**Background**

Surveyors, builders and farm advisers map sites from the air and want positions good enough to skip most ground markers. We need a foldable quadcopter with a stabilised camera and an RTK satellite receiver. It is sold from our own web shop, travels by parcel, and is set up by people who have never flown one. Bent arms, wrongly fitted propellers and whole aircraft sent back for one broken item are the returns we fear.

**Goals**

- 20-megapixel photographs, each tied to a position good to a few centimetres. The camera looks from straight down to 30 degrees above the horizon.
- 36 minutes in the air on one charge.
- Lifts a further 0.75 kg.
- Folded, with its propellers on, it fits a case bay of 260 x 190 x 160 mm. Ready to fly it weighs under 1.4 kg.
- Sees obstacles ahead, behind, above, below and to both sides.
- The user changes battery, propellers and RTK receiver without tools, and can't fit a propeller to the wrong motor.

**Constraints**

- 20,000 a year. Factory cost about 700 euros, for a shop price near 2,400.
- Batteries go in airline hand luggage: 100 Wh each at most.
- Dry outdoor use in air up to 40 °C.
- Without extra load it survives a hard landing on its feet, taken as 20 g.
- Pictures leave by microSD card or USB-C; the plug's body may be 12.35 x 6.5 mm.
- The maker is a consumer-electronics manufacturer. It has machining, plastics, sheet-metal, casting, composites, finishing and circuit-assembly shops in house or nearby, and buys motors, cells, optics, bearings and fasteners from the usual trade.

# The design

**Thirty-six minutes from less than 100 Wh**

I start with hover. At 1.25 kg the rotors lift 12.3 N. Four 229 mm propellers sweep 0.165 m², so the ideal power is 12.3^1.5 / √(2 × 1.225 × 0.165) = 68 W. I allow twice that for blades, motors and electronics: 135 W, or 81 Wh in 36 minutes. Propellers of 180 mm would fold smaller, but they need 172 W and land after 29 minutes.

Three 7.1 Ah lithium polymer cells at 3.85 V give 82 Wh. A fourth makes 109 Wh, over the 100 allowed.

The motors are 2208 outrunners of 900 rpm/V, driven without sensors or gears. I estimate 0.045 N m a rotor in hover, still to be measured. With the extra load that becomes 0.072, and 0.095 at the full thrust of 6.5 N. The motor gives 0.09 N m continuously and 0.115 at its peak.

**Four long arms in a short case**

The rotors stand 397 mm apart on the diagonal, so fixed arms are out. The hinges lie 113 mm apart lengthwise while the arms are 141 and 138 mm long; folded at one height they would collide. I put the front knuckles 40 mm above the rear ones. The rear arms fold forward first, then the front pair folds back over them. The step also parts the propellers: front and rear shafts are 228 mm apart, less than a propeller's diameter. The price is a pair of tall front legs.

Carbon tubes would be lighter, but they need bonded ends on 80,000 arms a year, which the 700 euros won't bear. Each arm is a moulded beam of glass-filled nylon, 24 mm deep at the front root, with 1.4 mm walls. The wires are laid in, then a cover is welded on.

**A hinge that holds against its own motor**

A motor's reaction, up to 0.115 N m, tries to fold its arm. A friction screw would slacken as the plastic creeps, and a push-button latch leaves the arm its play. I use two steel face cams under a coil spring. The open arm stops 8 degrees short of its groove, so the spring keeps pressing it on its stop. Without friction that gives 37 N × tan 40° × 5.4 mm = 0.17 N m, or 0.15 once play has taken 4 of the 8 degrees; with friction I expect about 0.3, to be tested: the stronger motors that the extra load needs react with 0.095 × 10.5 / 6.5 = 0.15, so they need a stronger spring or steeper cams. One cartridge serves all four arms.

In a 20 g landing only the body's mass, about 0.86 kg, passes through the hinges: 42 N a foot, at up to 136 mm. Over the 11 mm between a knuckle's two bearings that is about 500 N. Webs lead it from the rear pins through the flank to abutments on the cast inner frame. The front pins are held apart by a 1.1 mm strut in the nose cover, sized for the 90 N of full thrust. In the knuckle's 1.3 mm roof the bare 4 mm pin would press on the nylon with 500 / (4 × 1.3) = 96 MPa. A steel bush, 6.5 mm across with a 7.3 mm flange, is pressed in from below and brings that to 56; the hinge spring keeps it seated.

**Body, battery and heat**

The battery slides in from the tail, so the deck above it keeps only small openings and stiffens the body; a battery dropped in from above would cut that deck away. Two sprung keys hold it. The body and its covers are PC-ABS, 1.5 mm thick. At this volume a mould with three slides pays for the body, and its three covers need two slides at most.

The inner frame is die-cast aluminium: floor of the battery bay, strut between the rear hinges and heat sink for the 5 W processor. A 25 mm radial fan blows along its fins. One casting does three jobs, which also serves the price.

Four motors at 11 A and the rest make 49 A at most. Four 15 A contact blades for each pole carry 60 A.

**Camera below, antenna above**

The position belongs to the antenna, the picture to the lens. On the tail deck the antenna would sit some 135 mm behind the camera, where a heading error of 5 degrees shifts the position by 12 mm. I put it in a puck on the nose, 2 mm off the camera's pitch axis in plan. Its helix ends 28 mm above the front blades. Two thumbscrews hold it, and the camera's shutter mark runs to the receiver.

The gimbal has yaw, roll and pitch, each driven directly; one motor design keeps the cost down. Taking the camera as 70 g and 38 mm square, pitch needs about 0.002 N m to reach 300 degrees a second in 0.05 s. Yaw, which carries everything, needs about 0.005 for that moment. The motor gives 0.004 continuously and 0.010 at its peak. The roll motor is 2.6 mm longer: the camera overhangs it, and bearings 6 mm apart instead of 3.4 cut the nearer one's landing load from roughly 180 to 110 N. The links are die-cast aluminium with bored seats.

Four hollow silicone balls of 0.75 N/mm carry about 0.12 kg, which bobs at √(3000 / 0.12) / 2π = 25 Hz, well under the rotors' hum near 97 Hz. A catch bar lands when they have stretched by 2 mm.

**Propellers that refuse the wrong motor**

A propeller goes on by a push and a twist against a spring. The clockwise hub's barrel is too wide for the other seat, and the anticlockwise hub's lugs are too long for the clockwise one. The blades fold on shouldered rivets, with a curved washer to keep them stowed.

**Wires, assembly and service**

Three phase wires and two lamp wires run through each arm and round the hinge spring in a walled groove, on the outside of the fold. A clamp and two grommets hold them ahead of their solder joints. The gimbal's harness passes its hollow shafts.

Motors and arms are built first. The body takes the motor board, frame and arms, then the nose and hump covers. The gimbal and the belly are plugged while they hang on loops of spare lead, then closed. Six screws open the belly again; with a leg off, the motor's screws lie open.

**Check against the brief**

The drawing still lacks every change that I call for: the larger cells with the longer battery and body, the stronger motors with their controllers and battery contacts, the load's mount and legs, the metal front strut with the wires' new path, and the smaller changes.

- Photographs: a 20-megapixel unit is fitted. Position accuracy is to be tested.
- View: the angles are met; the stops stand at 135 degrees down and 45 up. The picture reaches some 22 degrees above the lens's axis, so at 30 degrees up it ends at 52, just where the nose begins. The nose's lower lip must be cut back until the top edge is clear; to be tested.
- 36 minutes: not met yet. I estimate 36.4 to an empty pack, and each 10 g that the changes below add takes off 0.4; keeping 15% back leaves 31, short of the target. Before release it needs three 8.6 Ah cells, 99 Wh and some 70 g heavier. Battery and body have to be lengthened for their further 20 mm. At the 1.4 kg allowed, hover then takes 135 × (1.4 / 1.25)^1.5 = 160 W and empties them in 37 minutes, to be tested, or 32 with 15% kept back, so I ask the buyer: may the 36 include the reserve?
- 0.75 kg more: not met yet, and to be tested. Thrust is 26 N against 19.6 N, a thin 1.3 times, and flight shrinks to about 18 minutes. There is no dedicated fixing, and only 20 mm under the belly. Twice the weight is usual: 10.5 N a rotor once the aircraft weighs 1.4 kg, which costs flight time and takes stronger motors, controllers and battery contacts, and cells that can give 135 × (42 / 12.3)^1.5 / 11.55 = 74 A. The winding must be faster too: the rotors then turn at 97 × 60 × √(42 / 12.3) = 10,800 rpm, and 900 × 11.55 gives 10,400 unloaded. These must come before release, and so must a locking mount that leaves the downward cameras their view, and legs that clear the load yet fit the case bay.
- Folded size: met as drawn, about 230 x 170 x 143 mm with the propellers stowed. Cells 20 mm longer bring the length to about 240, and the legs may grow by 17 mm at most.
- Mass: 1.25 kg as drawn, to be weighed again; the changes must add less than 150 g. The pack takes 70, and motors with a third more peak torque about 40, a third of their 4 × 31 g of steel, copper and magnets. The rest must share what remains.
- Obstacles: six stereo pairs cover the six directions; their range is to be tested.
- Changes without tools: met, by two keys, a twist and two thumbscrews. No wrong propeller: met, as an 11.4 mm barrel meets a 9.6 mm hole, and lugs of 8.2 mm radius a fence at 7.7.
- Battery: the 100 Wh limit is met, 82 Wh as drawn and 99 with the larger cells. The UN 38.3 tests for air transport are still to be passed.
- 40 °C: to be tested. With full load I estimate 78 °C at the pack's monitor chip, of 85 allowed; the cells, usually kept under 60 °C, must still be worked out. The vents are open, so rain stays forbidden.
- 20 g landing: not met yet, and to be tested. The front strut is the weak spot; it relies on the skin round it to share the load. Before release the front pins need a metal strut for 600 N, since the changes may bring the body to 1 kg. The front arms' wires cross the straight line between the pins, so their path has to be worked out with it. At 600 N the knuckle's roof bears 68 MPa round its bush; it must be tested, and with it the 0.8 mm wall between spring and wires, which passes that load on. Many small bosses have sharp roots, which must be rounded like the ribs'.
- Card and plug: to be tested. Each has its socket under the main board's edge, behind a door on one flank. The plug's body has an opening of 15.6 x 7.6 mm to pass, but only 0.15 mm to spare below it, so it must be cut lower. The card ends some 4 mm inside the flank, where only a fingernail reaches it; its socket must move outward.
- Cost: not costed. The moulded arms, shared hinge cartridge, common gimbal motor and three-job casting serve it; stronger motors and larger cells work against it, so it must be priced with them.
- Parcel and repair: not met yet. The packing has to be designed and drop-tested, and a beginner's first setup tried. An arm's wires are soldered to the motor board, and a front leg's aerial lead runs through its welded arm to a plug under the main board. The wires need plugs within reach and the lead one at the leg, or one broken arm or front leg still returns the whole aircraft.

design.py (build123d, millimetres) builds the pieces and their assembly, and ends with product, the parts list, where each made piece names the folder of its shop programs. Part 1 of 5:

FILE: design.py
"""Folding RTK survey quadcopter. The nose points to -y; the origin lies on the floor, under the middle of the four rotors."""
import functools
import math
from bisect import bisect
from itertools import accumulate
from typing import NamedTuple

from build123d import *


# ---- Moulding and screws
WALL = 1.5
DRAFT = 1.0
BOSS_DRAFT = 0.6
SHUT_OFF = 3.0  # the lean of faces on which a mould's halves meet
INSIDE_R, ROOT_R = WALL / 2, 0.4  # inside corners between walls, and at the roots of ribs
SEAM = 0.05  # play between a shell and what is bonded into it
SCREW_D, SCREW_HEAD, SCREW_HEAD_H = 1.7, 3.2, 1.4  # thread-forming screws of the shells
PILOT, CLEAR, WELL = 1.3, 2.0, 3.6  # their pilot hole, clearance hole and counterbore
BOSS_D, WELL_BOSS_D = 3.6, 5.6
PILOT_DEPTH = 4.6
BOARD_T = 1.2
THIN_BOARD_T = 0.8

# ---- Fuselage
BELLY_SEAM, NOSE_SEAM, DECK = 33, 76, 86  # heights at which the shells meet
# Rows: y, half width, height of the widest line, shoulder, crown, bottom, fullness above and below
NOSE = [(-129.5, 4, 76, 79, 79, 74, 2.4, 2.4), (-128.5, 11, 76, 82.5, 83, 71.5, 2.8, 2.8), (-126, 19, 76, 85.5, 86.5, 68.5, 3.2, 3.2),
        (-122, 27.5, 76, 87.5, 89.5, 66, 3.7, 3.8), (-118, 33.5, 76, 88.5, 91.5, 65, 3.8, 4.2), (-114, 37.5, 76, 89.5, 93, 64.5, 3.6, 4.2),
        (-108, 40, 76, 90.5, 94.5, 64, 3.3, 4), (-100, 41.5, 76, 91.5, 96, 63.5, 3, 4), (-85, 43, 76, 91.5, 97, 62, 3.2, 3.6),
        (-68, 43.5, 76, 91.5, 97.5, 60, 3.4, 3.2), (-53, 43, 76, 92, 98.5, 58.5, 3.8, 3.4), (-45, 37, 78, 93, 99, 58.5, 4, 3.4),
        (-36, 28.5, 84, 95.5, 100, 60, 3.2, 3.4), (-29, 28.1, 86, 96.5, 100.5, 64, 2.8, 3), (-14, 28.1, 86, 98, 101.5, 70, 2.7, 3)]
HUMP = [(-21, 28.1, 86, 107.5, 107.5, 78, 2.8, 2.5), (0, 28.1, 86, 106.5, 106.5, 78, 2.8, 2.5), (30, 28.1, 86, 105, 105, 78, 2.9, 2.5),
        (60, 28.1, 86, 104, 104, 78, 3, 2.5), (72, 28.1, 86, 103.5, 103.5, 78, 3.1, 2.5), (78, 27.5, 86, 102, 102, 78, 3.2, 2.5),
        (83, 23.5, 86, 98, 98, 79, 3.2, 2.5), (86.5, 14, 86, 94, 94, 81, 3, 2.5), (88, 4, 86, 89, 89, 83.5, 2.4, 2.4)]
HULL_HALF, HULL_TOP_HALF, HULL_CORNER = 29.2, 28.1, 7
HULL_FRONT, HULL_REAR, BELLY_REAR = -49, 70, 77.5
HULL_DRAFT = math.degrees(math.atan((HULL_HALF - HULL_TOP_HALF) / (DECK - BELLY_SEAM)))
BELLY_Z = 21.8
BELLY = [(0, BELLY_SEAM), (0.4, 29.5), (1.8, 26), (4.8, 23.2), (10, BELLY_Z)]  # how far the side is drawn in at each height
SCOOP_Y, SCOOP_HALF, SCOOP_LOW, SCOOP_TOP, SCOOP_BROW = -18, 23.3, 97, 106.2, (1.3, 2.4)
BAY = [(0, -116, 40), (30.5, -107, 9), (30.5, -66, 8), (24.5, -56, 6), (24.5, -42, 1)]  # the gimbal's recess: x, y, radius
BAY_TOP = 70.3
TAIL_POD = [(17, 36, 7.5), (47.3, 56.4, 8.5), (17, 109, 7.5)]
POD_LOW, POD_TOP, POD_ROUND = 20.3, 49.5, 5.5
LOBE_DOOR = 47  # from here aft the flank opens into the lobe
POD_FALL = (71, (95, 37.5))  # where the lobe begins to fall, and a point that it falls through
VISOR_TAB = (4, -123.5, 1)  # width, end and thickness of the tab that takes the gate, behind the nose cover
VISOR_TOP, VISOR_CHIN, VISOR_CHIN_HALF, VISOR_KNEE, VISOR_BACK = 83.4, 77.4, 13.5, 22.5, -113
VENT_W, VENT_SLANT = 2.6, 7
UPPER_VENTS, UPPER_VENT_Z = [-9 + 9.3 * k for k in range(5)], (75, 58)
LOWER_VENTS, LOWER_VENT_Z = [(-22, 45), (-11, 44), (4, 39), (13.5, 39), (23, 39)], 52  # y at the top, z at the bottom
BELLY_SLOTS, BELLY_SLOT_PITCH = 11, 3.4
DECK_WINDOW, LEAD_WINDOW = ((22, 25.8), (0, 11.5)), ((24.4, 26.5), (14, 29.1))  # for the air, and for the leads to the main board
GROMMET_X, GROMMET_Y, GROMMET_LIP, GROMMET_PITCH = (23.8, 26.5), (32.5, 43), 0.8, 2.3  # for a rear arm's wires
CHANNEL_X, CHANNEL_Y, CHANNEL_LOW, CHANNEL_WALL, CHANNEL_DRAFT = 24, (31, 44.5), 46, 0.7, 0.52  # keeps them out of the battery's way
LEAD_CHANNEL_Y, LEAD_CHANNEL_LOW = (13.5, 29.6), 42.3  # does the same for the main board's leads, down to the frame
STRUT_Y = -57
PIN_WEBS, PIN_WEB_T = (59.2, 62), 1.2  # they lead a rear hinge pin's thrust to the frame's abutment
NOSE_SCREWS = [(34.5, -104), (34.5, -72)]
NOSE_DECK_SCREWS, HUMP_SCREWS = [(21.3, -25)], [(22, -13), (22, 49)]  # reached past the frame when the belly is off
DECK_BOSS_TOP = 89.3
FRAME_SCREWS = [(16, -43.5), (31, 67.5)]
BELLY_SCREWS = [(22, -39), (23, 23), (24.3, 61)]
BELLY_BOSS_TOP = 31.5
DOWEL, DOWEL_D, DOWEL_H, COLLAR_H = (27.9, 74.5), 2, 2, 1.2  # they line up the shells that share a hinge
PORT_Y, PORT_L, PORT_LOW, DOOR_BACK = 0, 19, 25.4, 26  # microSD on the right; on the left, room for a USB-C plug of 12.35 x 6.5
DOOR_STOP, DOOR_GRIP, TETHER_END, TETHER_T = (8, 10.6), 0.05, 19, 0.8

# ---- Sensors and lamps
EYE_X, EYE_Y, EYE_RING_D, EYE_GLASS_D, EYE_RING_L = 30.2, -118, 11.8, 10, 2.4
VISION_BEZEL, VISION_BEZEL_T, VISION_D, VISION_L = 10.4, 0.5, 8.4, 6.5
VISION_HOLE, VISION_FLAT = VISION_D + 0.1, 3.6  # the flat sets the rows of a pair of pictures level
UP_EYES, RIDGE_Z, RIDGE_HALF, RIDGE_FOOT, RIDGE_BLEND = (24, 64), 106.4, 6.8, 13, 5
SIDE_EYES, SIDE_EYE_Z, SIDE_EYE_X, BULGE_R, BULGE_BLEND = (22, 61), 97.3, 27.2, 6.4, 3
DOWN_EYES, DOWN_EYE_Z = (-14.5, 65), 20.8
REAR_EYE = (24.5, 88.8, 27)
SONAR_X, SONAR_Y, SONAR_D, SONAR_L = 12, -32, 10, 7
LIGHTS_Y, LIGHTS_PITCH, LIGHTS_W = 24.5, 11, 13
RIM_H, RIM_W, RIM_FOOT = 0.7, 0.8, 2.8  # the belly swells round the landing lights and the sonars
LAMP_W, LAMP_LOW, LAMP_HIGH = 11, 1.7, 9.2
LAMP_TAB = (2.4, 10.1, 1)  # width, end and thickness of the tab that takes the lens's gate, inside the pod
LAMP_BOARD_X, LAMP_BOARD = 8.0, (9, 6.5)


# ---- Arms
class Arm(NamedTuple):
    hinge: tuple  # x, y, and the underside of the knuckle
    length: float  # from hinge to rotor
    angle: float  # open, from +x
    fold: float  # how far it swings shut
    shoulder: tuple  # where the full depth begins, on the front and on the rear side
    parting: float
    pod: float  # underside of the motor pod
    rows: list  # along the arm, half width, bottom, top
    leg: tuple  # diameter at the top, and how far the foot stands inboard
    buttress: list  # behind the shell's wall where it stops the open arm
    wrap: float  # how far round the hinge its wires wind when it is folded


FRONT = Arm((35, -54, 70.7), 141, -25, 111.5, (13.5, 19), 70.7, 69,
            [(8, 5.6, 66, 90.2), (40, 5.4, 66.3, 89.6), (80, 5.1, 67.2, 88), (110, 4.9, 68, 87), (118, 5, 68.2, 84.5), (126, 6, 68.6, 81.2), (135, 8.5, 69.3, 80)], (15, 10),
            [(8.2, -5, 0), (8.2, -8, 0), (13, -14.5, 0), (13, -5, 0)], 180)
REAR = Arm((36, 59, 30.4), 138, 23.5, -108.5, (14.5, 10), 25.6, 21.3,
           [(5, 5.3, 22.6, 46.2), (40, 5.1, 22.8, 45.4), (80, 4.8, 23, 43.8), (108, 4.7, 23.2, 42.2), (115, 4.8, 22.8, 39), (123, 5.8, 22, 33.4), (132, 8.5, 21.7, 31.8)], (12, 2.5),
           [(4.6, 4, 0), (8, 4, 0), (8, 14, 0), (6.2, 14, 0), (4.6, 6.5, 0)], 225)
ARM_WALL, ARM_TOP_R, ARM_LOW_R, SHOULDER_R = 1.4, 3.2, 2, 3.5
ARM_RIBS, ARM_RIB_H = (32, 50, 68, 86, 102), 6
POD_D, POD_H, POD_ROOF, POD_BLEND = 26, 11.8, 1.6, 3
KNUCKLE_R, KNUCKLE_H, KNUCKLE_ROOF, KNUCKLE_GAP = 7.2, 12.5, 1.3, 0.2
NECK_HALF, NECK_LAP = 5.3, 6
DUCT, DUCT_LOW = (4.6, 6.2), 6.55  # the wires' way round the spring
LEG_SCREW_Y, LEG_FLANGE, FOOT_D, PAD_D, PAD_T = 9.4, 1.3, 10.6, 10, 1
LEG_PLATE_D, LEG_PLATE_T, LEG_RIB = 22.6, 2, (10.1, 2.4)  # the leg's top is the pod's floor
LEG_GATE = (3, 0.5, 1)  # the pocket in the plate's rim that the gate is sunk in: wide, deep, high
ANTENNA, ANTENNA_TOP = (0.8, 4.5, 50), (2.2, -13)

# ---- Hinge cartridges
PIN_D, PIN_HEAD, PIN_HEAD_H, PIN_L = 4, 7, 2.2, 17.3
HINGE_BUSH = (6.5, 7.3, 0.5, 0.04)  # its seat in the knuckle's roof: diameter, the flange's diameter and thickness; and how much larger the bush is
CLIP_GROOVE, CLIP_D, CLIP_T = 3.2, 7, 0.6  # DIN 6799
CAM_D, CAM_FLATS, CAM_BORE = 10.9, 8.3, 4.1
CAM_LEAD, POCKET_LEAD = (0.45, 1), (0.3, 0.5)  # wide, long: these tapers catch a cam that stands 10 degrees off, and wind it into its pocket
SLIDER_D, SLIDER_LUG, CAM_PLAY = 9, 3.2, 0.2  # two lugs, out to the fixed cam's rim, key the sliding cam
SEAT_SUNK, GROOVE_Z, JOURNAL_TOP, KEYWAY_TOP = 3.0, 0.2, 2.3, 5.7  # the first below the knuckle's underside, the others above it
CAM_T, CAM_RIDGE, CAM_TIP = 1.5, 1.6, 1.6
# The cams and keyways are greased; it takes 0.3 N m to fold an arm, and one that is let go short of a stop springs home
CAM_RAMP, CAM_RAMP_W, CAM_LAND = 40, 1.05, 20  # the slope and width of a groove's flank, and the slope from there to half way
DETENT_ANGLE, DETENT_PRELOAD = 63, 8  # the open arm stops this far short of its groove; the play of keys, journal and stop takes 4 degrees of it
HINGE_SPRING = dict(wire=0.95, outer=7.2, active_coils=2.6, free_length=10.2)


def cam_rise(aside):
    """The fixed cam's height over a groove's floor, so far aside from it."""
    return min(aside, CAM_RAMP_W) * math.tan(math.radians(CAM_RAMP)) + max(aside - CAM_RAMP_W, 0) * math.tan(math.radians(CAM_LAND))


CAM_LIFT = cam_rise(CAM_D / 2 * math.sin(math.radians(DETENT_PRELOAD)))
CAM_CREST = cam_rise(CAM_D / 2 * math.sin(math.radians(DETENT_ANGLE)) - CAM_TIP / 2)
SLIDER_Z = GROOVE_Z + CAM_LIFT + CAM_RIDGE
HINGE_SPRING_L = KNUCKLE_H - KNUCKLE_ROOF - SLIDER_Z - CAM_T

# ---- Rotor motors: heights from the top of the pod
BELL_D, BELL_LOW, BELL_TOP, CAP_RIM, CAP_TOP, CAP_TOP_D = 27, 1, 13.8, 15.2, 16.5, 21
BELL_SEAM, CAP_SHOULDER = 13.3, (26.8, 0.3)
BELL_BORE, MAGNET_BORE, POLES, SLOTS = 25.4, 22.8, 14, 12
STATOR_D, STATOR_Z, COIL_ENDS = 22.4, (4.1, 12.1), 1.3
BASE_D, BASE_T, TUBE_D, TUBE_TOP = 21.6, 2.6, 11, 12
LEAD_HOLE, LEAD_HOLE_R = 3.6, 8.2
MOTOR_BEARING = (4, 9, 4)  # 684
MOTOR_PCD = 16
SHAFT_LOW, SHAFT_TOP, SHAFT_PRESS, JOURNAL_PLAY, PILOT_PLAY = -1.6, 26.3, 0.025, 0.02, 0.04  # the cap's seat is s6; the journal slips through the bearings and is bonded
CAP_VENTS, CAP_VENT_D, CAP_VENT_R = (45, 90, 135, 225, 270, 315), 3.5, 7.2

# ---- Propellers
PROP_D, PROP_PITCH, BLADE_PIN = 229, 99, 9.5
PROP_SEAT_D, PROP_SEAT_LOW, PROP_SEAT_TOP, PROP_SEAT_SCREW, PROP_SEAT_SUNK = 20, 17.4, 19.3, 7.8, 0.5
LUG_Z, LUG_W, HOOK_LIP, HOOK_TOP, TWIST = (20.3, 21.6), 3.6, 0.6, 22.8, 48
FENCE_TOP, LIP_RAMP = 21.8, 0.4  # the hub goes down 0.9, its lugs 0.3 under the lips, and its rivets stay 0.7 over the fence
# A propeller locks on its own kind of motor only: the CW hub's barrel is too wide for the CCW seat, the CCW hub's lugs too long for the CW seat
HUB_BARREL, LUG_R, HUB_PLAY = {"CCW": 9, "CW": 11.4}, {"CCW": 8.2, "CW": 7.4}, 0.3
HUB_D, HUB_W, HUB_Z, HUB_T, HUB_GAP, HUB_PLATE_T = 9, 8.4, 23.7, 1.3, 2.7, 1.2
ROOT_T, RIVET_D, RIVET_HEAD, RIVET_TAIL, RIVET_BORE, RIVET_CURL, RIVET_SUNK = 2.2, 2.8, 4, 2, 1.4, (3, 0.3), 0.3
BLADE_WASHER, BLADE_WASHER_BITE = (3, 6.5, 0.15), 0.04  # bore, outside, thickness; 0.7 high when free and 0.5 when fitted, it presses with 6 N
PROP_SPRING = dict(wire=0.5, outer=6.2, active_coils=3, free_length=9.8)
PROP_SPRING_TOP = 21.5
# Rows: from the pivot, leading edge, trailing edge, thickness, rise
BLADE = [(5.5, 3.5, -3.5, 1.8, 0), (12, 4.6, -5.8, 2, 0), (20, 6.8, -12, 2.1, 0), (30, 8, -15, 2, 0.3), (50, 7.8, -13.4, 1.7, 1), (75, 6.6, -10.8, 1.4, 2),
         (95, 4.8, -9, 1.15, 2.8), (102, 2.2, -8.4, 1.05, 3.1), (PROP_D / 2 - BLADE_PIN, -2.5, -7.6, 1, 3.3)]
BLADE_EDGE, BLADE_STEEPEST, BLADE_SWING = 0.8, 20, 109

# ---- Gimbal
GIMBAL_Y, PITCH_Y, GIMBAL_Z = -90, -93, 37.3  # y of the yaw axis; y and z of the pitch axis
YAW_RANGE, ROLL_RANGE, PITCH_RANGE = 100, 45, (-135, 45)  # from lug to lug
LUG_RING, YAW_LUG_H, ROLL_LUG, PITCH_LUG = (8.7, 10.4), 2, (11.6, 13.4, 2.5), (1.8, 1.4)
CAMERA_HALF, CAMERA_R, CAMERA_WALL = 17, 19.4, 1.5
CAMERA_FRONT, CAMERA_CONE, CAMERA_JOINT, CAMERA_BACK = 19, 14.5, -14, -21  # ahead of the pitch axis
CAMERA_SCREW, CAMERA_FLANGE = 10.9, (-9, -10.5)
RING_D, RING_BORE, RING_T, RING_THREAD, RING_PITCH, RING_REACH, RING_RELIEF = 29.2, 25, 2.2, 27, 0.5, 3.6, 1.5
RING_TAPPED, RING_DRILLED = 7.5, 8.5
BAFFLE_D, BAFFLE_WINDOW, BAFFLE_T, BAFFLE_SEAT, FILTER_T = 24.1, (16, 11), 1.3, 0.6, 0.6
BARREL_R, BARREL_TOP, BARREL_NOTCH = 9, 18, (2.1, 1.2, 1.6)  # the lens's front; its notch (wide, deep, long) lies on the sensor's upright
BAFFLE_LEG, BAFFLE_LEG_SPAN = (1.2, 3), 34  # thick, long; degrees to each side
CAMERA_SOCKET = ((8.4, 10.4), 5.2, 2.1)  # x, long and high, with the harness's plug on it
BAFFLE_STEP, RING_STEP = (18, 13.6, 0.3), (13.5, 0.25)  # width, height, depth; radius, depth
DRUM_D, DRUM_ROOM, DRUM_SEAT, DRUM_GAP = 21, 17, 18, 0.5
YOKE_BACK, YOKE_T, YOKE_H = 26, 2.5, 13
POST_W, POST_T, POST_BEND, YAW_Z = 15, 3.2, 9, 66
# One motor serves all three axes; its sizes count from the back of its base
GM_FLANGE_T, GM_TUBE_D, GM_TUBE_L, GM_FACE, GM_DISC_T, GM_PILOT = 1.2, 8.2, 5.4, 6.6, 0.8, 0.5
GM_BEARING = (4, 7, 2)  # MR74; each pair is bonded under a weight of 5 N, which takes out its play
ROLL_MORE = 2.6  # the roll motor is so much longer: its bearings, 6 apart, bear the overhung camera through a landing at 20 g
GM_STATOR_D, GM_STATOR_Z, GM_COIL_ENDS, GM_ROTOR, GM_RING_WALL = 13.4, (2, 5), 0.6, (13.8, 16.4), 0.6
GM_STUB_D, GM_STUB_L, GM_STUB_PRESS, GM_BORE, GM_SUNK = 6, 2.5, 0.02, 2.8, 0.6  # the stub is pressed in by the shaft's tail, before the magnet is on it
BOND = 0.02  # play of a bonded bearing
SLEEVE_WALL, SLEEVE_PRESS = 0.3, 0.1  # sleeves keep the gimbal's wires off bare metal
GM_MAGNET, GM_BOARD_D, GM_BOARD_HOLE, GM_CAP_H, GM_LEAD_R = (6, 1), 16, 6.6, 3.0, 6.2
GM_LEAD_HOLE, GM_NOTCH, GM_NOTCH_LINING = 1.5, (7, 1.7), 0.15  # the harness lies flat in the notch of a drum's cover
ENCODER_PLUG, ENCODER_CORES = (5.6, -22), ("U", "V", "W", "+3V3", "GND", "SINE", "COSINE")  # the socket's radius and angle
TAPE, TAPE_ARCH = (12.4, 3, 0.15), (7, 1)  # long, wide, thick; it holds the harness flat on the links
DAMPERS = [(13, -105), (17, -69)]  # hollow balls of 0.75 N/mm, on which the gimbal bobs at 25 Hz
DAMPER_NECK, DAMPER_THROAT, DAMPER_D, DAMPER_WALL, DAMPER_BORE, DAMPER_LIP, DAMPER_EYE = 4.4, 7.4, 9.8, 0.6, 2.4, 1.2, 8.4
GIMBAL_PLATE_Z, MOUNT_Z, MOUNT_T = (71.7, 73.2), 79, 1
MOUNT_SCREWS = [(22, -103), (26, -73)]
GIMBAL_BOARD_Z, GIMBAL_BOARD_SCREW, GIMBAL_REST_D = 74.2, (16.5, GIMBAL_Y + 2), 2.2
STANDOFF, STANDOFF_STUD, STANDOFF_TAPPED = (2, 3, 7), 3, 4.2  # M2, across flats, long
CATCH_BAR = (49, 5.4, 1)  # it lands on the mount when the dampers have stretched by 2
GIMBAL_PLUGS = {"power": (-8, 10.6), "main board": (0, 11), "harness": (0, 5.2)}  # from the yaw axis

# ---- RTK puck
PUCK_Y, PUCK_D, PUCK_TOP, PUCK_DRAFT, PUCK_ROUND, PUCK_BLEND = -91, 47, 143, 2.4, 3.5, 1.5
PUCK_FOOT = 86  # below the nose's skin, which trims it
STEP_HALF, STEP_R, STEP_TOP, PUCK_SLOT_Z = 17.5, 30.5, 110, 106
WINGS, WING_TOP = [(19, -104, 2), (35.5, -88, 4), (35.5, -79, 2)], 95
THUMB_X, THUMB_Y, THUMB_D, THUMB_H, THUMB_SEAT = 30, -85, 8.6, 8.5, 95.8
PUCK_BASE_Z, PUCK_BOARD_Z, PUCK_BOARD_D, PUCK_SCREW_R = 98.4, 101, 41, 18.3
HELIX_D, HELIX_Z = 30, (107, 139)
PLUG, PLUG_Y, PLUG_DEPTH = (8.3, 2.5), -84, 6.2  # USB-C
SOCKET_Z, SOCKET_LEDGE = (88.3, 96.8), 1.2

# ---- Battery
PACK_Z, PACK_HALF_W, PACK_HALF_H, PACK_FRONT, PACK_WALL, PACK_DRAFT = 63.1, 23, 21.1, -38, 1.2, 0.55
PACK_FLANGE = (70.2, 71.4)
PACK_CORNER = (2, 3)  # of the outlines from which the outside and the inside are drawn in
PACK_WINDOWS, PACK_WINDOW_W, PACK_WINDOW_H, PACK_SLOT = [(-26, 6), (14, 46)], 28, 24, ((10.5, 15.5), (63.3, 64.8))
CELL, CELL_FRONT = (41, 96.5, 11.8), -27.8  # the stack can swell by 7%, and further into the windows
CELL_PAD, CELL_PAD_Y = (32, 8, 2.4), 10  # the pads are squeezed by a third
BARRIER, BARRIER_NOTCH, TAB_SLOT = (41.2, 37.2, 1), (4.4, 1.6), (7, 1.5)
SENSOR, SENSOR_X, SENSOR_Z, SENSOR_NOTCH = (1, 3), 20.32, PACK_Z - CELL[2] / 2, (1.2, 1.6)  # a thermistor, in the groove between two cells
CAP_HALF, CAP_Z, CAP_END, CAP_ARC = 27.8, (39, 90.7), 88, 75
BUTTON_D, BUTTON_Z, BUTTON_DISH, BAR_L, BAR_W, BAR_Z = 17, PACK_Z, 20, 28, 2, 83
KEY_Z, KEY_Y, KEY_OUT, KEY_IN, KEY_TRAVEL, KEY_PLAY = (58, 83), (71.5, 78), 32, 15.9, 1.2, 0.1
HOOK_Z, HOOK_X, CATCH_X, BARB_X, BARB_Y = (65, 75), (24.3, 25.4), 25.6, 26.45, (62, 68.5)
KEY_SPRING = dict(wire=0.45, outer=4.4, active_coils=7, free_length=15.5)
KEY_SPRING_X = (KEY_IN - KEY_TRAVEL, 25.5)
CONTACT_Y, CONTACT_Z, CONTACT_W, CONTACT_H = PACK_FRONT - 2.75, 75, 26, 7
POWER_BLADES, BLADE_PITCH = 4, 2.3  # so many for each pole, and two between them for the bus
CONTACT_SCREW, CONTACT_TAPPED = 15.8, 3.6
PACK_BOARD, PACK_BOARD_Y = (38, 35), -31.3
# The tabs pass slots in the board, below the receptacle, and are folded on to lands on its open front; two that join cells meet on one land
TAB_X, TAB_PITCH, TAB_FOLD, TAB_WAYS = 10, 9.1, 4.4, (1, -1, -1, 1, -1, -1)  # the last: folded up or down
TAB_ROWS = [PACK_Z - CELL[2] + k * TAB_PITCH for k in range(3)]
CELL_TABS = [(x, z) for z in TAB_ROWS for x in (TAB_X, -TAB_X)]
PACK_RESTS = [(x, z) for z in (PACK_Z - 15, PACK_Z) for x in (17, -17)]  # for the board
PACK_PLUG, SENSOR_PLUG, BUTTON_PLUG = (-16.6, 55.6), (16.6, 56), (-6, 55)  # the first two lie flat on the board's front and face its edges
BUTTON_BOARD, BUTTON_BOARD_Y, BUTTON_BOARD_SCREWS = (26, 34), 80, [(-10, 73), (10, 55)]

# ---- Frame and boards
FRAME_Z, FRAME_HALF, FRAME_WAIST, FRAME_Y = (39.7, 41.7), 23.4, 19.2, (-46, 69.8)
FIN_LOW, FIN_PITCH, FIN_T, FIN_Y = 35, 4.6, 1.1, (-2, 47)
SOLE_L, SOLE_T, FIN_SLOT = 16, 1.4, 3  # the plate on the processor; the channels between the fins run on over it
ABUTMENT_X, ABUTMENT_Y, ABUTMENT_TOP, ABUTMENT_PLAY = 23.8, (60.2, 69.5), 48, 0.05  # it takes a rear hinge's 500 N in a landing at 20 g, at 11 MPa on the flank
FRAME_WINDOW, CROSS_RIB_T = ((-11, 11), (49, 58.5)), 1.6
FAN, FAN_Y, FAN_SCREW = (25, 7), -26.5, 10
MAIN_Z, MAIN_Y, MAIN_HALF, MAIN_SCREWS = 30.4, (-13, 55), 19.6, [(16.5, 13), (16.5, 51.5)]
PORT_EDGE, PORT_TONGUE = 25.4, 7.7
USB_SOCKET, CARD_SOCKET = (9, 3.2, 7.4), (14, 1.9, 15)  # wide, high, deep; they hang under the board's two tongues
CHIP, CHIP_Y, THERMAL_PAD_T, THERMAL_GAP = (14, 1.4), 24, 1, 0.8
ESC_Z, ESC_Y, ESC_HALF, ESC_SCREWS = 88, (-45, 44), 18, [(15, -18), (15, 17)]
CLAMP_SCREW, CLAMP_EAR, CLAMP_W, CLAMP_WIRES_Z, CLAMP_SLOTS = (15, -42.6), 1, 2.4, 92, (2.2, 5.2, 8.2, 11.2)
PHASE, CORE, THIN_CORE, FINE_CORE, COAX, FLAT, RIBBON = 1.4, 0.8, 0.4, 0.25, 0.8, 0.3, 0.4  # thickness of the cables
GNSS_Z, GNSS_Y, GNSS_BOARD, GNSS_SCREW = 96.1, 44, (34, 24), 14
IMU, IMU_Y, IMU_PAD_T, IMU_WEIGHT_T = (22, 16, 2), 61, 2, 3
BRACKET_Y, BRACKET_T, BRACKET_W, BRACKET_FLANGE = -112.4, 0.8, 11, (24, 7.5, 4.5)  # half length, height over the lenses, depth
TRUNK_HALF, TRUNK_LOW = 12.2, 79  # the notch through which the nose's cables go down in front of the battery
# Where cables end: on the motor board, under the main board, where the open belly shows them all, and under the satellite board
PHASE_X, PHASE_Y, LAMP_PAD_X = (2.6, 7, 11.4), (-29.3, 33.5), 15.8
ESC_PLUGS = {"power": (-14.5, 1.5), "command": (-14.5, 10), "gimbal": (14.5, 1.5)}
MAIN_PLUGS = {"left aerial": (16.4, -10.4), "left eye": (10, -10), "left sonar": (3.2, -10), "right sonar": (-3.2, -10), "right eye": (-10, -10), "right aerial": (-16.4, -10.4),
              "gimbal": (-3.4, -4.5), "floor eye": (3.3, -4.5), "puck": (11.4, -4.5), "fan": (11, 0), "satellite": (16, 20), "hump eyes": (15.4, 28), "power": (-15.8, 19.5), "command": (-16.5, 28),
              "inertial": (-16, 37), "left tail eye": (8, 51.5), "tail floor eye": (0, 51.5), "right tail eye": (-8, 51.5)}
HUMP_EYE_PLUGS = [(0, -9), (0, 9), (11, -9), (-11, -9), (11, 9), (-11, 9)]
HUMP_PLUGS, IMU_PLUG = {"satellite": (-9, 3), "hump eyes": (8.5, 0)}, (-6, -4.5)


# ---------------------------------------------------------------- shapes that many pieces share
CUT, CLIP = Mode.SUBTRACT, Mode.INTERSECT
FAR = 300
UP, DOWN, AHEAD, ASTERN = (0, 0, 1), (0, 0, -1), (0, -1, 0), (0, 1, 0)


def slope(degrees):
    return math.tan(math.radians(degrees))


def polar(r, degrees):
    return r * math.cos(math.radians(degrees)), r * math.sin(math.radians(degrees))


def pairs(spots):
    """Each spot and its twin on the other side."""
    return [(side * x, *rest) for x, *rest in spots for side in (1, -1)]


def both(solid):
    return [solid, solid.mirror(Plane.YZ)]


def facing(at, way):
    """At a point, with the piece's z along way."""
    return Plane(at, x_dir=(0, way[0], 0) if abs(way[0]) > 0.9 else (1, 0, 0), z_dir=way).location


def block(x=(-FAR, FAR), y=(-FAR, FAR), z=(-FAR, FAR)):
    """A box between limits; what isn't given is open."""
    (x0, x1), (y0, y1), (z0, z1) = sorted(x), sorted(y), sorted(z)
    return Solid.make_box(x1 - x0, y1 - y0, z1 - z0, Plane((x0, y0, z0)))


def within(solid, *limits):
    """What lies inside all the limits."""
    for limit in limits:
        found = solid.intersect(limit)
        solid = Compound([s for part in (found if isinstance(found, list) else [found]) for s in part.solids()])
    return solid


def peg(d, z0, z1, at=(0, 0), draft=0.0):
    """An upright pin, d across at z0, that narrows toward z1 by its draft."""
    base, tall = Plane((*at, z0), x_dir=(1, 0, 0), z_dir=(0, 0, math.copysign(1, z1 - z0))), abs(z1 - z0)
    return Solid.make_cone(d / 2, d / 2 - tall * slope(draft), tall, base) if draft else Solid.make_cylinder(d / 2, tall, base)


def plan(corners, inset=0.0, z=0.0):
    """A closed outline through corners (x, y, radius), anticlockwise, drawn in by inset."""
    points, arcs = [Vector(x, y, z) for x, y, _ in corners], []
    for k, here in enumerate(points):
        a, b = (here - points[k - 1]).normalized(), (points[(k + 1) % len(points)] - here).normalized()
        left, turn = Vector(-a.Y - b.Y, a.X + b.X).normalized(), math.atan2(a.cross(b).Z, a.dot(b))
        tip, way = here + left * (inset / math.cos(turn / 2)), math.copysign(1, turn)
        r = corners[k][2] and max(corners[k][2] - way * inset, 0.25)
        reach = r * abs(math.tan(turn / 2))
        arcs.append((tip - a * reach, tip + left * (way * r * (1 / math.cos(turn / 2) - 1)), tip + b * reach))
    edges = []
    for arc, following in zip(arcs, arcs[1:] + arcs[:1]):
        if (arc[0] - arc[2]).length > 1e-6:
            edges.append(Edge.make_three_point_arc(*arc))
        edges.append(Edge.make_line(arc[2], following[0]))
    return Wire(edges)


def oblong(x, y, r=0):
    """The corners of a rectangle between limits."""
    (x0, x1), (y0, y1) = sorted(x), sorted(y)
    return [(x0, y0, r), (x1, y0, r), (x1, y1, r), (x0, y1, r)]


def centred(w, h, r=0):
    return oblong((-w / 2, w / 2), (-h / 2, h / 2), r)


def symmetric(right):
    """The corners of an outline, from those of its right half, front to rear."""
    return right + [(-x, y, r) for x, y, r in reversed(right) if x]


def prism(corners, z0, z1, draft=0.0, inset=0.0):
    """The outline at z0, raised to z1 and narrowing by its draft."""
    if not draft:
        return Solid.extrude(Face(plan(corners, inset, z0)), (0, 0, z1 - z0))
    return Solid.make_loft([plan(corners, inset, z0), plan(corners, inset + abs(z1 - z0) * slope(draft), z1)], ruled=True)


def along_y(solid):
    """What was drawn in x and y stands in x and z; what was its height points to the nose."""
    return solid.moved(Plane.XZ.location)


def along_x(solid):
    """What was drawn in x and y stands in y and z; what was its height points to +x."""
    return solid.moved(Plane.YZ.location)


def rounded(solid, r, end=-1):
    """The solid with the edge of its top (or, with end 0, its bottom) rounded."""
    return solid.fillet(r, solid.faces().sort_by(Axis.Z)[end].edges())


def blended(solid, other, r, reach=FAR):
    """Two solids as one, with a fillet where they meet; edges whose middle is over reach from x = 0 stay sharp."""
    joined = solid.fuse(other).solid()
    return joined.fillet(r, [edge for edge in new_edges(solid, other, combined=joined) if abs(edge.center().X) < reach]) if r else joined


def turned(*profile):
    """A body of revolution about z through points (radius, z)."""
    return Solid.revolve(Face(Wire.make_polygon([(r, 0, z) for r, z in profile])), 360, Axis.Z)


def sector(r, z, angles):
    """A piece of a ring between radii, heights and angles."""
    section = Face(Wire.make_polygon([(r[0], 0, z[0]), (r[1], 0, z[0]), (r[1], 0, z[1]), (r[0], 0, z[1])]))
    return Solid.revolve(section, angles[1] - angles[0], Axis.Z).rotate(Axis.Z, angles[0])


def evenly(rows, count):
    """Rows at even steps, on curves that pass through the given ones and never overshoot them."""
    steps = [math.hypot(b[0] - a[0], max(abs(v - u) for u, v in zip(a[1:5], b[1:5]))) for a, b in zip(rows, rows[1:])]
    rates = [[(v - u) / h for u, v in zip(a, b)] for a, b, h in zip(rows, rows[1:], steps)]
    slopes = [rates[0], *([2 * p * q / (p + q) if p * q > 0 else 0 for p, q in zip(a, b)] for a, b in zip(rates, rates[1:])), rates[-1]]
    out = []
    for i in range(count):
        s, k = i * sum(steps) / (count - 1), 0
        while k < len(steps) - 1 and s > steps[k]:
            s, k = s - steps[k], k + 1
        t, h = s / steps[k], steps[k]
        out.append([(1 + 2 * t) * (1 - t) ** 2 * a + t * (1 - t) ** 2 * h * p + t * t * (3 - 2 * t) * b + t * t * (t - 1) * h * q
                    for a, b, p, q in zip(rows[k], rows[k + 1], slopes[k], slopes[k + 1])])
    return out


def section(y, half, mid, shoulder, crown, bottom, above, below, steps=9):
    """Points round one row of a skin, from its keel up the left side and back."""
    def quarter(high, power, swell):
        fine = []
        for k in range(201):
            x, rise = (max(v, 0) ** (2 / power) for v in polar(1, 90 * k / 200))
            fine.append(Vector(half * x, y, mid + high * rise + swell * math.cos(min(x / 0.85, 1) * math.pi / 2) ** 2))
        run = [0, *accumulate(math.hypot((b.X - a.X) / half, (b.Z - a.Z) / (abs(high) + swell)) for a, b in zip(fine, fine[1:]))]
        spots = [(bisect(run, s := run[-1] * k / steps) - 1, s) for k in range(1, steps)]
        return [fine[0], *(fine[i] + (fine[i + 1] - fine[i]) * ((s - run[i]) / (run[i + 1] - run[i])) for i, s in spots), Vector(0, y, mid + high + swell)]
    left = quarter(bottom - mid, below, 0)[::-1] + quarter(shoulder - mid, above, crown - shoulder)[1:]
    return left + [Vector(-p.X, p.Y, p.Z) for p in left[-2:0:-1]]


def skin(rows, inset, count):
    """A smooth body along y through rows; with inset, the body that lies so far under its surface."""
    rings, wires = [section(*row) for row in evenly(rows, count)], []
    for k, ring in enumerate(rings):
        before, after, points = rings[max(k - 1, 0)], rings[min(k + 1, count - 1)], []
        for i, point in enumerate(ring):
            points.append(point - (after[i] - before[i]).cross(ring[(i + 1) % len(ring)] - ring[i - 1]).normalized() * inset)
        if k in (0, count - 1):
            level = sum(p.Y for p in points) / len(points)
            points = [Vector(p.X, level, p.Z) for p in points]
        way = (points[1] - points[-1]) / 2
        wires.append(Wire([Edge.make_spline(points + points[:1], [way, way], parameters=list(range(len(points) + 1)), scale=False)]))
    return Solid.make_loft(wires)


def vision_hole(z0, z1):
    """A vision camera's seat, in the camera's own frame."""
    return within(peg(VISION_HOLE, z0, z1), block(y=(-FAR, VISION_FLAT + SEAM)))


def pilot_boss(at, face, root, deep=PILOT_DEPTH):
    """A boss from its face to its root, and the pilot hole that its screw cuts into."""
    draft = DRAFT if abs(root - face) < 25 else BOSS_DRAFT
    return peg(BOSS_D, face, root, at, -draft), peg(PILOT + 0.1, face, face + math.copysign(deep, root - face), at, DRAFT)


def screw_well(at, top, floor):
    """A boss that a screw passes from below, and the well for its head and the hole for its shank."""
    return peg(WELL_BOSS_D, top, floor, at, -BOSS_DRAFT), peg(WELL, top - WALL, floor - 3, at, -BOSS_DRAFT).fuse(peg(CLEAR, top - 2 * WALL, top + 1, at))


# ---------------------------------------------------------------- fuselage: the skins, and what is cut from them
@functools.cache
def nose(inset=0.0):
    return skin(NOSE, inset, 36)


@functools.cache
def hump(inset=0.0):
    return skin(HUMP, inset, 34)


def hull(inset=0.0):
    """The battery bay's outside; with inset, a room that is open below and at the tail."""
    past = 2 if inset else 0
    corners = oblong((-HULL_HALF, HULL_HALF), (HULL_FRONT, HULL_REAR + 20), HULL_CORNER)
    form = prism(corners, BELLY_SEAM - past, DECK - inset, HULL_DRAFT, inset - past * slope(HULL_DRAFT))
    return within(rounded(form, INSIDE_R) if inset else form, block(y=(-FAR, HULL_REAR + (0.05 if inset else 0))))


@functools.cache
def belly(inset=0.0):
    rows, wires = evenly(BELLY, 9), []
    for k, (drawn, z) in enumerate(rows):
        (d0, z0), (d1, z1) = rows[max(k - 1, 0)], rows[min(k + 1, len(rows) - 1)]
        lean = math.atan2(d1 - d0, z0 - z1)
        drawn, z = drawn + inset * math.cos(lean), z + inset * math.sin(lean)
        corners = oblong((drawn - HULL_HALF, HULL_HALF - drawn), (HULL_FRONT + drawn, BELLY_REAR - inset - (drawn - inset) / 2), HULL_CORNER - drawn / 3)
        wires.append(plan(corners, z=z))
    return Solid.make_loft(wires)


@functools.cache
def tail_pod(end, inset=0.0):
    """The lobe that carries a rear arm, from the seam up or down to end; its back falls away to the tail."""
    if end < BELLY_SEAM:
        return rounded(prism(TAIL_POD, BELLY_SEAM, end + inset, 1.5 * DRAFT, inset), POD_ROUND - inset, 0)
    back = along_x(prism([(0, 0, 0), (POD_FALL[1][0], 0, 0), (*POD_FALL[1], 0), (POD_FALL[0], end, 22), (0, end, 0)], 0, 60, inset=inset))
    lobe = within(prism(TAIL_POD, BELLY_SEAM, end + 2, 1.5 * DRAFT, inset), back).solid()
    return lobe.fillet(POD_ROUND - 0.5 - inset, [edge for edge in lobe.edges() if edge.bounding_box().min.Z > BELLY_SEAM + 1 and len({round(v.Y, 2) for v in edge.vertices()}) > 1])


def cap_room(inset=0.0):
    """What the tail leaves free for the battery's cap; it opens aft, the way that its slide goes."""
    half, floor = CAP_HALF + 0.6, CAP_Z[0] - 0.3
    corners = symmetric([(half, floor, 0), (half + (DECK - floor) * slope(DRAFT), DECK, 0)])
    return along_y(prism(corners, -HULL_REAR, -2 * HULL_REAR, -BOSS_DRAFT, -inset))


def hinge_place(arm):
    return Pos(*arm.hinge[:2]) * Rot(0, 0, arm.angle)


def neck(arm):
    """The arm's root in plan, from the hinge to its shoulder."""
    return [(0, -KNUCKLE_R, 0), (7.5, -KNUCKLE_R, 2), (arm.shoulder[0] - 1, 0.3 - NECK_HALF, 0), (arm.shoulder[0] + 1, 0.3 - NECK_HALF, 0),
            (arm.shoulder[1] + 1, NECK_HALF - 0.3, 0), (0, NECK_HALF - 0.3, 0)]


def fork(arm, low, high, play=0.02, draft=0.0):
    """The slot in which the arm's neck swings; its two ends are the stops."""
    first, last = sorted((0, arm.fold))
    front = [Vector(x, y).rotate(Axis.Z, first) for x, y, _ in [*neck(arm)[:3], (24, 0.3 - NECK_HALF, 0)]]
    rear = [Vector(x, NECK_HALF - 0.3).rotate(Axis.Z, last) for x in (24, 0)]
    swept = prism([(p.X, p.Y, 0) for p in [*front, Vector(polar(40, (first + last) / 2)), *rear]], low, high, draft, -play)
    return swept.fuse(peg(2 * (KNUCKLE_R + 0.3), low, high)).moved(hinge_place(arm))


def fork_floor(arm):
    return arm.hinge[2] - KNUCKLE_GAP


def fork_roof(arm):
    return arm.hinge[2] + KNUCKLE_H + KNUCKLE_GAP


def buttress(arm, face, root):
    return prism(arm.buttress, face, root, -BOSS_DRAFT).moved(hinge_place(arm))


def cam_turn(arm):
    """How the fixed cam stands to the open arm."""
    return math.copysign(DETENT_ANGLE - DETENT_PRELOAD, arm.fold)


def flatted(d, flats, z0, z1, draft=0.0):
    """A round with two flats, which lie across x."""
    return within(peg(d, z0, z1, draft=draft), prism(centred(flats, 2 * d), z0, z1, draft))


def cam_pocket(arm):
    """The lower ear's seat for the fixed cam, with room under it for the pin's clip."""
    floor = arm.hinge[2] - SEAT_SUNK
    wide, long = POCKET_LEAD
    mouth = flatted(CAM_D + 0.1, CAM_FLATS + 0.1, fork_floor(arm) - long, fork_floor(arm) + 0.1, -math.degrees(math.atan(wide / long)))
    pocket = flatted(CAM_D + 0.1, CAM_FLATS + 0.1, floor, floor + 5, -BOSS_DRAFT).fuse(mouth, peg(CLIP_D + 0.7, floor + 0.1, floor - 2.2, draft=DRAFT))
    return pocket.moved(hinge_place(arm) * Rot(0, 0, cam_turn(arm)))


def pin_boss(arm, root):
    """The upper ear's boss, and its seat for the pin's head."""
    top = arm.hinge[2] + KNUCKLE_H
    return peg(PIN_HEAD + 3.2, fork_roof(arm), root, arm.hinge[:2], -DRAFT), peg(PIN_HEAD + 0.1, top, top + PIN_HEAD_H + 0.05, arm.hinge[:2])


def visor_outline(inset=0.0):
    """The visor as seen from the front, reaching back through the nose's wall."""
    r, low = VISOR_TOP - NOSE_SEAM, 2 * NOSE_SEAM - VISOR_TOP
    right = [(VISOR_CHIN_HALF, VISOR_CHIN, 5), (VISOR_KNEE, low, 4), (EYE_X + r + 0.3, low, r - 0.1), (EYE_X + r + 0.3, VISOR_TOP, r - 0.1)]
    return along_y(prism(symmetric(right), -VISOR_BACK - SEAM + inset, 135, inset=inset))


def chin():
    """The tongue of the lower shell that rises into the visor."""
    return block((-VISOR_KNEE + 3, VISOR_KNEE - 3), (-FAR, -120), (NOSE_SEAM - 1, VISOR_CHIN + 1))


def bay(inset=0.0):
    return prism(symmetric(BAY), 55, BAY_TOP + (0 if inset else 1), DRAFT, inset - 0.25).cut(block(y=(-44 + inset, FAR)))


def vents():
    """The slanted air slots of the left flank."""
    ends = [((y, UPPER_VENT_Z[0]), (y - VENT_SLANT, UPPER_VENT_Z[1])) for y in UPPER_VENTS]
    ends += [((y, LOWER_VENT_Z), (y + (LOWER_VENT_Z - low) / 2, low)) for y, low in LOWER_VENTS]
    half = VENT_W / 2
    return [along_x(prism([(y1 - half, z1, 0.6), (y1 + half, z1, 0.6), (y0 + half, z0, 0.6), (y0 - half, z0, 0.6)], HULL_TOP_HALF - 2, HULL_HALF + 1)) for (y0, z0), (y1, z1) in ends]


def pack_side(y):
    """How far the battery's case has narrowed at y."""
    return (PACK_FLANGE[0] - y) * slope(PACK_DRAFT)


def runner(x, face, way):
    """A rail that follows the taper of the battery's case, below it (way -1) or above it."""
    edge = [(y, PACK_Z + way * (PACK_HALF_H + 0.15 - pack_side(y)), 0) for y in (PACK_FRONT + 2, 40)]
    corners = [(PACK_FRONT + 2, face + way * 0.4, 0), (40, face + way * 0.4, 0), *edge[::-1]]
    return along_x(prism(corners[::-way], x - 0.8, x + 0.8))


def trunk_notch():
    """The way for the battery's header and the nose's cables.."""
    return prism(oblong((-TRUNK_HALF, TRUNK_HALF), (HULL_FRONT - 1, PACK_FRONT + 4.6)), TRUNK_LOW, DECK + 1, -SHUT_OFF)

def wire_way(y):
    """The room in a channel, between its wall and the flank."""
    def outline(z):
        drawn, flank = (z - LEAD_CHANNEL_LOW) * slope(CHANNEL_DRAFT), HULL_HALF - WALL - (z - BELLY_SEAM) * slope(HULL_DRAFT)
        return plan(oblong((CHANNEL_X + drawn, flank), (y[0] + drawn, y[1] - drawn), ROOT_R), z=z)
    return Solid.make_loft([outline(LEAD_CHANNEL_LOW - 1), outline(DECK)], ruled=True)


def bay_fittings():
    """What stands on the left flank inside the bay: the two channels in which wires pass the battery, and the battery's side guides.."""
    outside = oblong((CHANNEL_X - CHANNEL_WALL, HULL_HALF + 2), (LEAD_CHANNEL_Y[0] - CHANNEL_WALL, CHANNEL_Y[1] + CHANNEL_WALL), ROOT_R + CHANNEL_WALL)
    step = prism(oblong((0, FAR), (LEAD_CHANNEL_Y[1] + CHANNEL_WALL, FAR)), BELLY_SEAM, CHANNEL_LOW, CHANNEL_DRAFT)
    ribs = [prism(outside, LEAD_CHANNEL_LOW, DECK, -CHANNEL_DRAFT).cut(step)]
    ribs += [prism(oblong((PACK_HALF_W + 0.5 - pack_side(y), HULL_HALF), (y - 0.45, y + 0.45)), 52, DECK, -BOSS_DRAFT) for y in (-30, 56)]
    shell = hull().cut(hull(WALL)).solid()
    for rib in ribs:
        joined = shell.fuse(within(rib, hull(WALL / 2))).solid()
        shell = joined.fillet(ROOT_R, [edge for edge in new_edges(shell, rib, combined=joined) if edge.bounding_box().max.Z > DECK - 2 * WALL])
    return within(shell, hull(WALL)).cut(wire_way(CHANNEL_Y), wire_way(LEAD_CHANNEL_Y))


def grommet_window():
    return prism(oblong(GROMMET_X, GROMMET_Y), DECK - WALL - INSIDE_R, DECK + 1)


def lobe_doors():
    """Where the flanks open into the tail lobes."""
    return both(block((HULL_TOP_HALF - 2, HULL_HALF + 0.2), (LOBE_DOOR, HULL_REAR + 1), (BELLY_SEAM - 1, fork_roof(REAR))))


def make_body():
    """The middle shell: the nose's underside, the battery bay with its deck, and the upper halves of the tail lobes."""
    with BuildPart() as tray:
        wells = [screw_well(at, NOSE_SEAM, 60) for at in pairs(NOSE_SCREWS)]
        ears = both(peg(2 * KNUCKLE_R - 0.6, fork_floor(FRONT), 55, FRONT.hinge[:2], -DRAFT))
        add(nose())
        add([bay(), visor_outline(), *both(cam_pocket(FRONT)), *[well for _, well in wells]], mode=CUT)
        x, y = NOSE_SCREWS[0]
        webs = both(prism(oblong((x - 7, x), (y - 2.6, y + 2.6)), BAY_TOP - 0.5, 60, -BOSS_DRAFT))
        room = nose(WALL).cut(bay(-WALL)).solid()
        room = room.fillet(INSIDE_R, [edge for edge in new_edges(nose(WALL), bay(-WALL), combined=room) if edge.bounding_box().min.Y < HULL_FRONT])
        add(room.cut(*ears, *webs, *both(buttress(FRONT, NOSE_SEAM + 1, 60)), *[boss for boss, _ in wells]), mode=CUT)
        add(block(y=(-FAR, -37), z=(0, NOSE_SEAM)).fuse(chin()), mode=CLIP)
    with BuildPart() as lobe:
        add(tail_pod(POD_TOP))
        add(tail_pod(POD_TOP, WALL).cut(within(cap_room(WALL), block(y=(HULL_REAR + 0.1, FAR)))), mode=CUT)
        pin, pin_seat = pin_boss(REAR, POD_TOP)
        boss, pilot = pilot_boss(FRAME_SCREWS[1], FRAME_Z[1], POD_TOP)
        x, y = FRAME_SCREWS[1]
        web = prism(oblong((HULL_TOP_HALF, x - 0.8), (y - 1.5, y + 1.5)), fork_roof(REAR), POD_TOP, -DRAFT)
        ties = [block((HULL_TOP_HALF, HULL_HALF + 1.6), (LOBE_DOOR - 1.5, LOBE_DOOR), (BELLY_SEAM, POD_TOP)),
                block((HULL_TOP_HALF + 0.5, HULL_HALF + 0.6), (HULL_REAR - 0.6, HULL_REAR + 0.6), (fork_roof(REAR), POD_TOP))]  # join the lobe's walls to the flank
        thrust = [prism(oblong((HULL_TOP_HALF, REAR.hinge[0] - 2), (y - PIN_WEB_T / 2, y + PIN_WEB_T / 2)), fork_roof(REAR), POD_TOP, -DRAFT) for y in PIN_WEBS]
        add([within(part, tail_pod(POD_TOP, WALL / 2)) for part in (pin.fuse(boss, web, *thrust, buttress(REAR, BELLY_SEAM, POD_TOP)), *ties)])
        add(within(peg(DOWEL_D + 2, BELLY_SEAM, CAP_Z[0], DOWEL, -DRAFT), tail_pod(POD_TOP, WALL / 2)))
        add(peg(DOWEL_D + 0.1, BELLY_SEAM, BELLY_SEAM + DOWEL_H + 1, DOWEL), mode=CUT)
        add(within(cap_room(), block(y=(HULL_REAR, FAR))), mode=CUT)
        for k in range(4):  # ribbing at the lobe's tip
            with Locations(Location((*REAR_EYE[:1], REAR_EYE[1] - 7.8), (0, 0, 12 - 24 * k + 24))):
                add(block((-0.5, 0.5), (7, 9), (BELLY_SEAM + 1, POD_TOP)), mode=CUT)
    with BuildPart() as body:
        add([hull(), tray.part, *both(lobe.part)])
        add([hull(WALL), *lobe_doors()], mode=CUT)
        add(both(fork(FRONT, fork_floor(FRONT), DECK - 2 * WALL)) + both(fork(REAR, BELLY_SEAM - 1, fork_roof(REAR))), mode=CUT)
        add([slot for vent in vents() for slot in both(vent)], mode=CUT)
        # inside the bay: posts for the frame, rails and side guides for the battery, and the ribs that its latches catch
        posts = [pilot_boss(at, FRAME_Z[1], DECK - 1) for at in pairs(FRAME_SCREWS[:1])]
        add([post for post, _ in posts] + both(prism(oblong((FRAME_SCREWS[0][0] - 0.45, FRAME_SCREWS[0][0] + 0.45), (HULL_FRONT + 1.6, FRAME_SCREWS[0][1])), FRAME_Z[1] + 1, DECK - 1, -BOSS_DRAFT)))
        add(both(runner(15, DECK - WALL, 1)) + both(bay_fittings()))
        add([peg(WELL_BOSS_D, NOSE_SEAM, NOSE_SEAM + COLLAR_H, at).cut(peg(BOSS_D + 0.15, NOSE_SEAM, NOSE_SEAM + COLLAR_H, at, -DRAFT)) for at in pairs(NOSE_SCREWS)])
        add(both(prism(oblong((CATCH_X + 0.1, HULL_TOP_HALF - 0.6), (BARB_Y[1] + 0.3, HULL_REAR - 0.3)), HOOK_Z[0] - 3, DECK - 1, -BOSS_DRAFT)))
        # on the deck: lips that locate the covers, and bosses for them and the motor board
        add([lip for y in ((-28, -20), (-7, -1), (53, 66)) for lip in both(prism(oblong((HULL_TOP_HALF - WALL - 1.35, HULL_TOP_HALF - WALL - 0.3), y), DECK - 0.2, DECK + 1.5, DRAFT))])
        wells = [screw_well(at, DECK_BOSS_TOP, DECK - 0.2) for at in pairs(NOSE_DECK_SCREWS + HUMP_SCREWS)]
        add([boss for boss, _ in wells] + [peg(BOSS_D + 0.4, ESC_Z, DECK - 0.2, at, -DRAFT) for at in pairs(ESC_SCREWS + [CLAMP_SCREW])])
        add([well for _, well in wells] + [peg(PILOT, ESC_Z, DECK - 3, at) for at in pairs(ESC_SCREWS + [CLAMP_SCREW])], mode=CUT)
        add([hole for _, hole in posts] + both(pin_seat) + both(pilot), mode=CUT)
        add([twin for window in (DECK_WINDOW, LEAD_WINDOW) for twin in both(prism(oblong(*window, 0.9), DECK - WALL - INSIDE_R, DECK + 1))] + both(grommet_window()), mode=CUT)
        add(trunk_notch(), mode=CUT)
    return body.part


def nose_cover_rim():
    """All that lies under the nose cover's rim: it steps up over the arm's neck, and again on to the deck."""
    under = block(z=(0, NOSE_SEAM)).fuse(block(y=(-50, FAR), z=(0, fork_roof(FRONT))), block((-HULL_TOP_HALF - 0.3, HULL_TOP_HALF + 0.3), (HULL_FRONT, FAR), (0, DECK)),
                                         block(y=(-36, FAR), z=(0, DECK)))
    return under.fuse(*both(fork(FRONT, NOSE_SEAM - 1, fork_roof(FRONT))), visor_outline(), chin()).clean()


def insert_top():
    """Where the puck's wings bear on the nose."""
    return WING_TOP - 3.5


def socket_seat():
    """The puck's socket stands on the floor of this pocket."""
    return prism(centred(PLUG[0] + 1.65, PLUG[1] + 1.65, 1.4), SOCKET_Z[0], PUCK_BASE_Z, -BOSS_DRAFT).moved(Pos(0, PLUG_Y))


def make_nose_cover():
    with BuildPart() as cover:
        strut = prism(oblong((1 - FRONT.hinge[0], FRONT.hinge[0] - 1), (STRUT_Y - 0.55, STRUT_Y + 0.55)), fork_roof(FRONT), 100, -BOSS_DRAFT)  # takes the hinge pins' 90 N at full thrust
        add(blended(within(nose(), block(y=(-FAR, SCOOP_Y - SEAM))).cut(nose(WALL)).solid(), within(strut, nose(WALL / 2)).solid(), INSIDE_R, FRONT.hinge[0] - 4))
        bosses = [pilot_boss(at, NOSE_SEAM, 95) for at in pairs(NOSE_SCREWS)] + [pilot_boss(at, DECK_BOSS_TOP, 100) for at in pairs(NOSE_DECK_SCREWS)]
        bosses += [pilot_boss(at, MOUNT_Z + MOUNT_T, 97) for at in pairs(MOUNT_SCREWS)]
        pin, pin_seat = pin_boss(FRONT, 95)
        posts = [boss for boss, _ in bosses] + both(pin) + both(peg(7, insert_top() - 7.2, 95, (THUMB_X, THUMB_Y), -DRAFT))
        posts.append(prism(centred(PLUG[0] + 4.2, PLUG[1] + 4.2, 2.6), SOCKET_Z[0] - SOCKET_LEDGE, 100, -DRAFT).moved(Pos(0, PLUG_Y)))
        add(within(Compound(posts), nose(WALL / 2)))
        add([within(rib, nose(WALL / 2)) for rib in both(buttress(FRONT, NOSE_SEAM, 95))])
        add(both(peg(6.6, insert_top(), insert_top() - 4, (THUMB_X, THUMB_Y), -DRAFT)))  # pads for the puck's brass inserts
        add([hole for _, hole in bosses] + both(pin_seat) + both(peg(4 + 17 * slope(BOSS_DRAFT), insert_top() + 8.5, insert_top() - 6, (THUMB_X, THUMB_Y), BOSS_DRAFT)), mode=CUT)
        add([socket_seat(), prism(centred(PLUG[0] - 1, PLUG[1], 1), SOCKET_Z[0], SOCKET_Z[0] - 2).moved(Pos(0, PLUG_Y))], mode=CUT)
        add(nose_cover_rim(), mode=CUT)
    return cover.part


def ridge(inset=0.0):
    """The raised strip that carries the upward cameras."""
    corners = oblong((-RIDGE_FOOT, RIDGE_FOOT), (UP_EYES[0] - RIDGE_FOOT, UP_EYES[1] + RIDGE_FOOT - 1), RIDGE_FOOT - 0.5)
    tall = 6
    lean = math.degrees(math.atan((RIDGE_FOOT - RIDGE_HALF) / tall))
    return rounded(prism(corners, RIDGE_Z - tall - inset, RIDGE_Z - inset, lean, inset / 2), 3 - inset)


def bulge(y, inset=0.0):
    """The hood of a side camera, flaring into the hump."""
    wires = []
    for x, flare, rise in ((SIDE_EYE_X - inset, 0, 0), (SIDE_EYE_X - 3.5, 0.9, 0.2), (SIDE_EYE_X - 8, 3.2, 0), (SIDE_EYE_X - 15, 8, -1.6)):
        half, top, foot = BULGE_R + flare - inset, SIDE_EYE_Z + BULGE_R + rise - inset, DECK + 2 - 3 * inset
        spots = [(-half - 2.5, foot), (-half, SIDE_EYE_Z), (-0.71 * half, top - 0.29 * (top - SIDE_EYE_Z)), (0, top)]
        points = [Vector(x - (z - SIDE_EYE_Z) * slope(DRAFT) * inset / WALL, y + u, z) for u, z in spots + [(-u, z) for u, z in spots[-2::-1]]]
        wires.append(Wire([Edge.make_spline(points, parameters=[0, 1.8, 2.8, 3.8, 4.8, 5.8, 7.6]), Edge.make_line(points[-1], points[0])]))
    return Solid.make_loft(wires)


def scoop(inset=0.0, low=SCOOP_LOW - 20):
    """The intake's opening, as seen from the front."""
    half, top = SCOOP_HALF - inset, SCOOP_TOP - inset
    arch = Edge.make_spline([(half, 0, SCOOP_LOW), (0.8 * half, 0, top - 3.7), (0, 0, top), (-0.8 * half, 0, top - 3.7), (-half, 0, SCOOP_LOW)])
    return Face(Wire([arch, *Wire.make_polygon([(-half, 0, SCOOP_LOW), (-half, 0, low), (half, 0, low), (half, 0, SCOOP_LOW)], close=False).edges()]))


def hump_room(inset):
    """All that lies so far under the hump's surface."""
    room = blended(hump(inset), ridge(inset), 0 if inset else RIDGE_BLEND)
    for hood in (hood for y in SIDE_EYES for hood in both(bulge(y, inset))):
        room = blended(room, hood, 0 if inset else BULGE_BLEND, SIDE_EYE_X - 0.3)
    return within(room, prism(oblong((-50, 50), (SCOOP_Y + inset, 100)), DECK - inset, 110, DRAFT))


def hump_notches():
    """The intake in front, and the step over the battery's cap."""
    return [Solid.extrude(scoop().moved(Pos(0, SCOOP_Y - 20)), (0, 22.5, 0)), block(y=(HULL_REAR, FAR), z=(0, CAP_Z[1] + 0.3))]


def side_eye_hole(y):
    return along_x(vision_hole(SIDE_EYE_X - 3, 30).fuse(peg(VISION_BEZEL + 0.3, SIDE_EYE_X - 0.05, 30, draft=-20)).moved(Pos(y, SIDE_EYE_Z)))
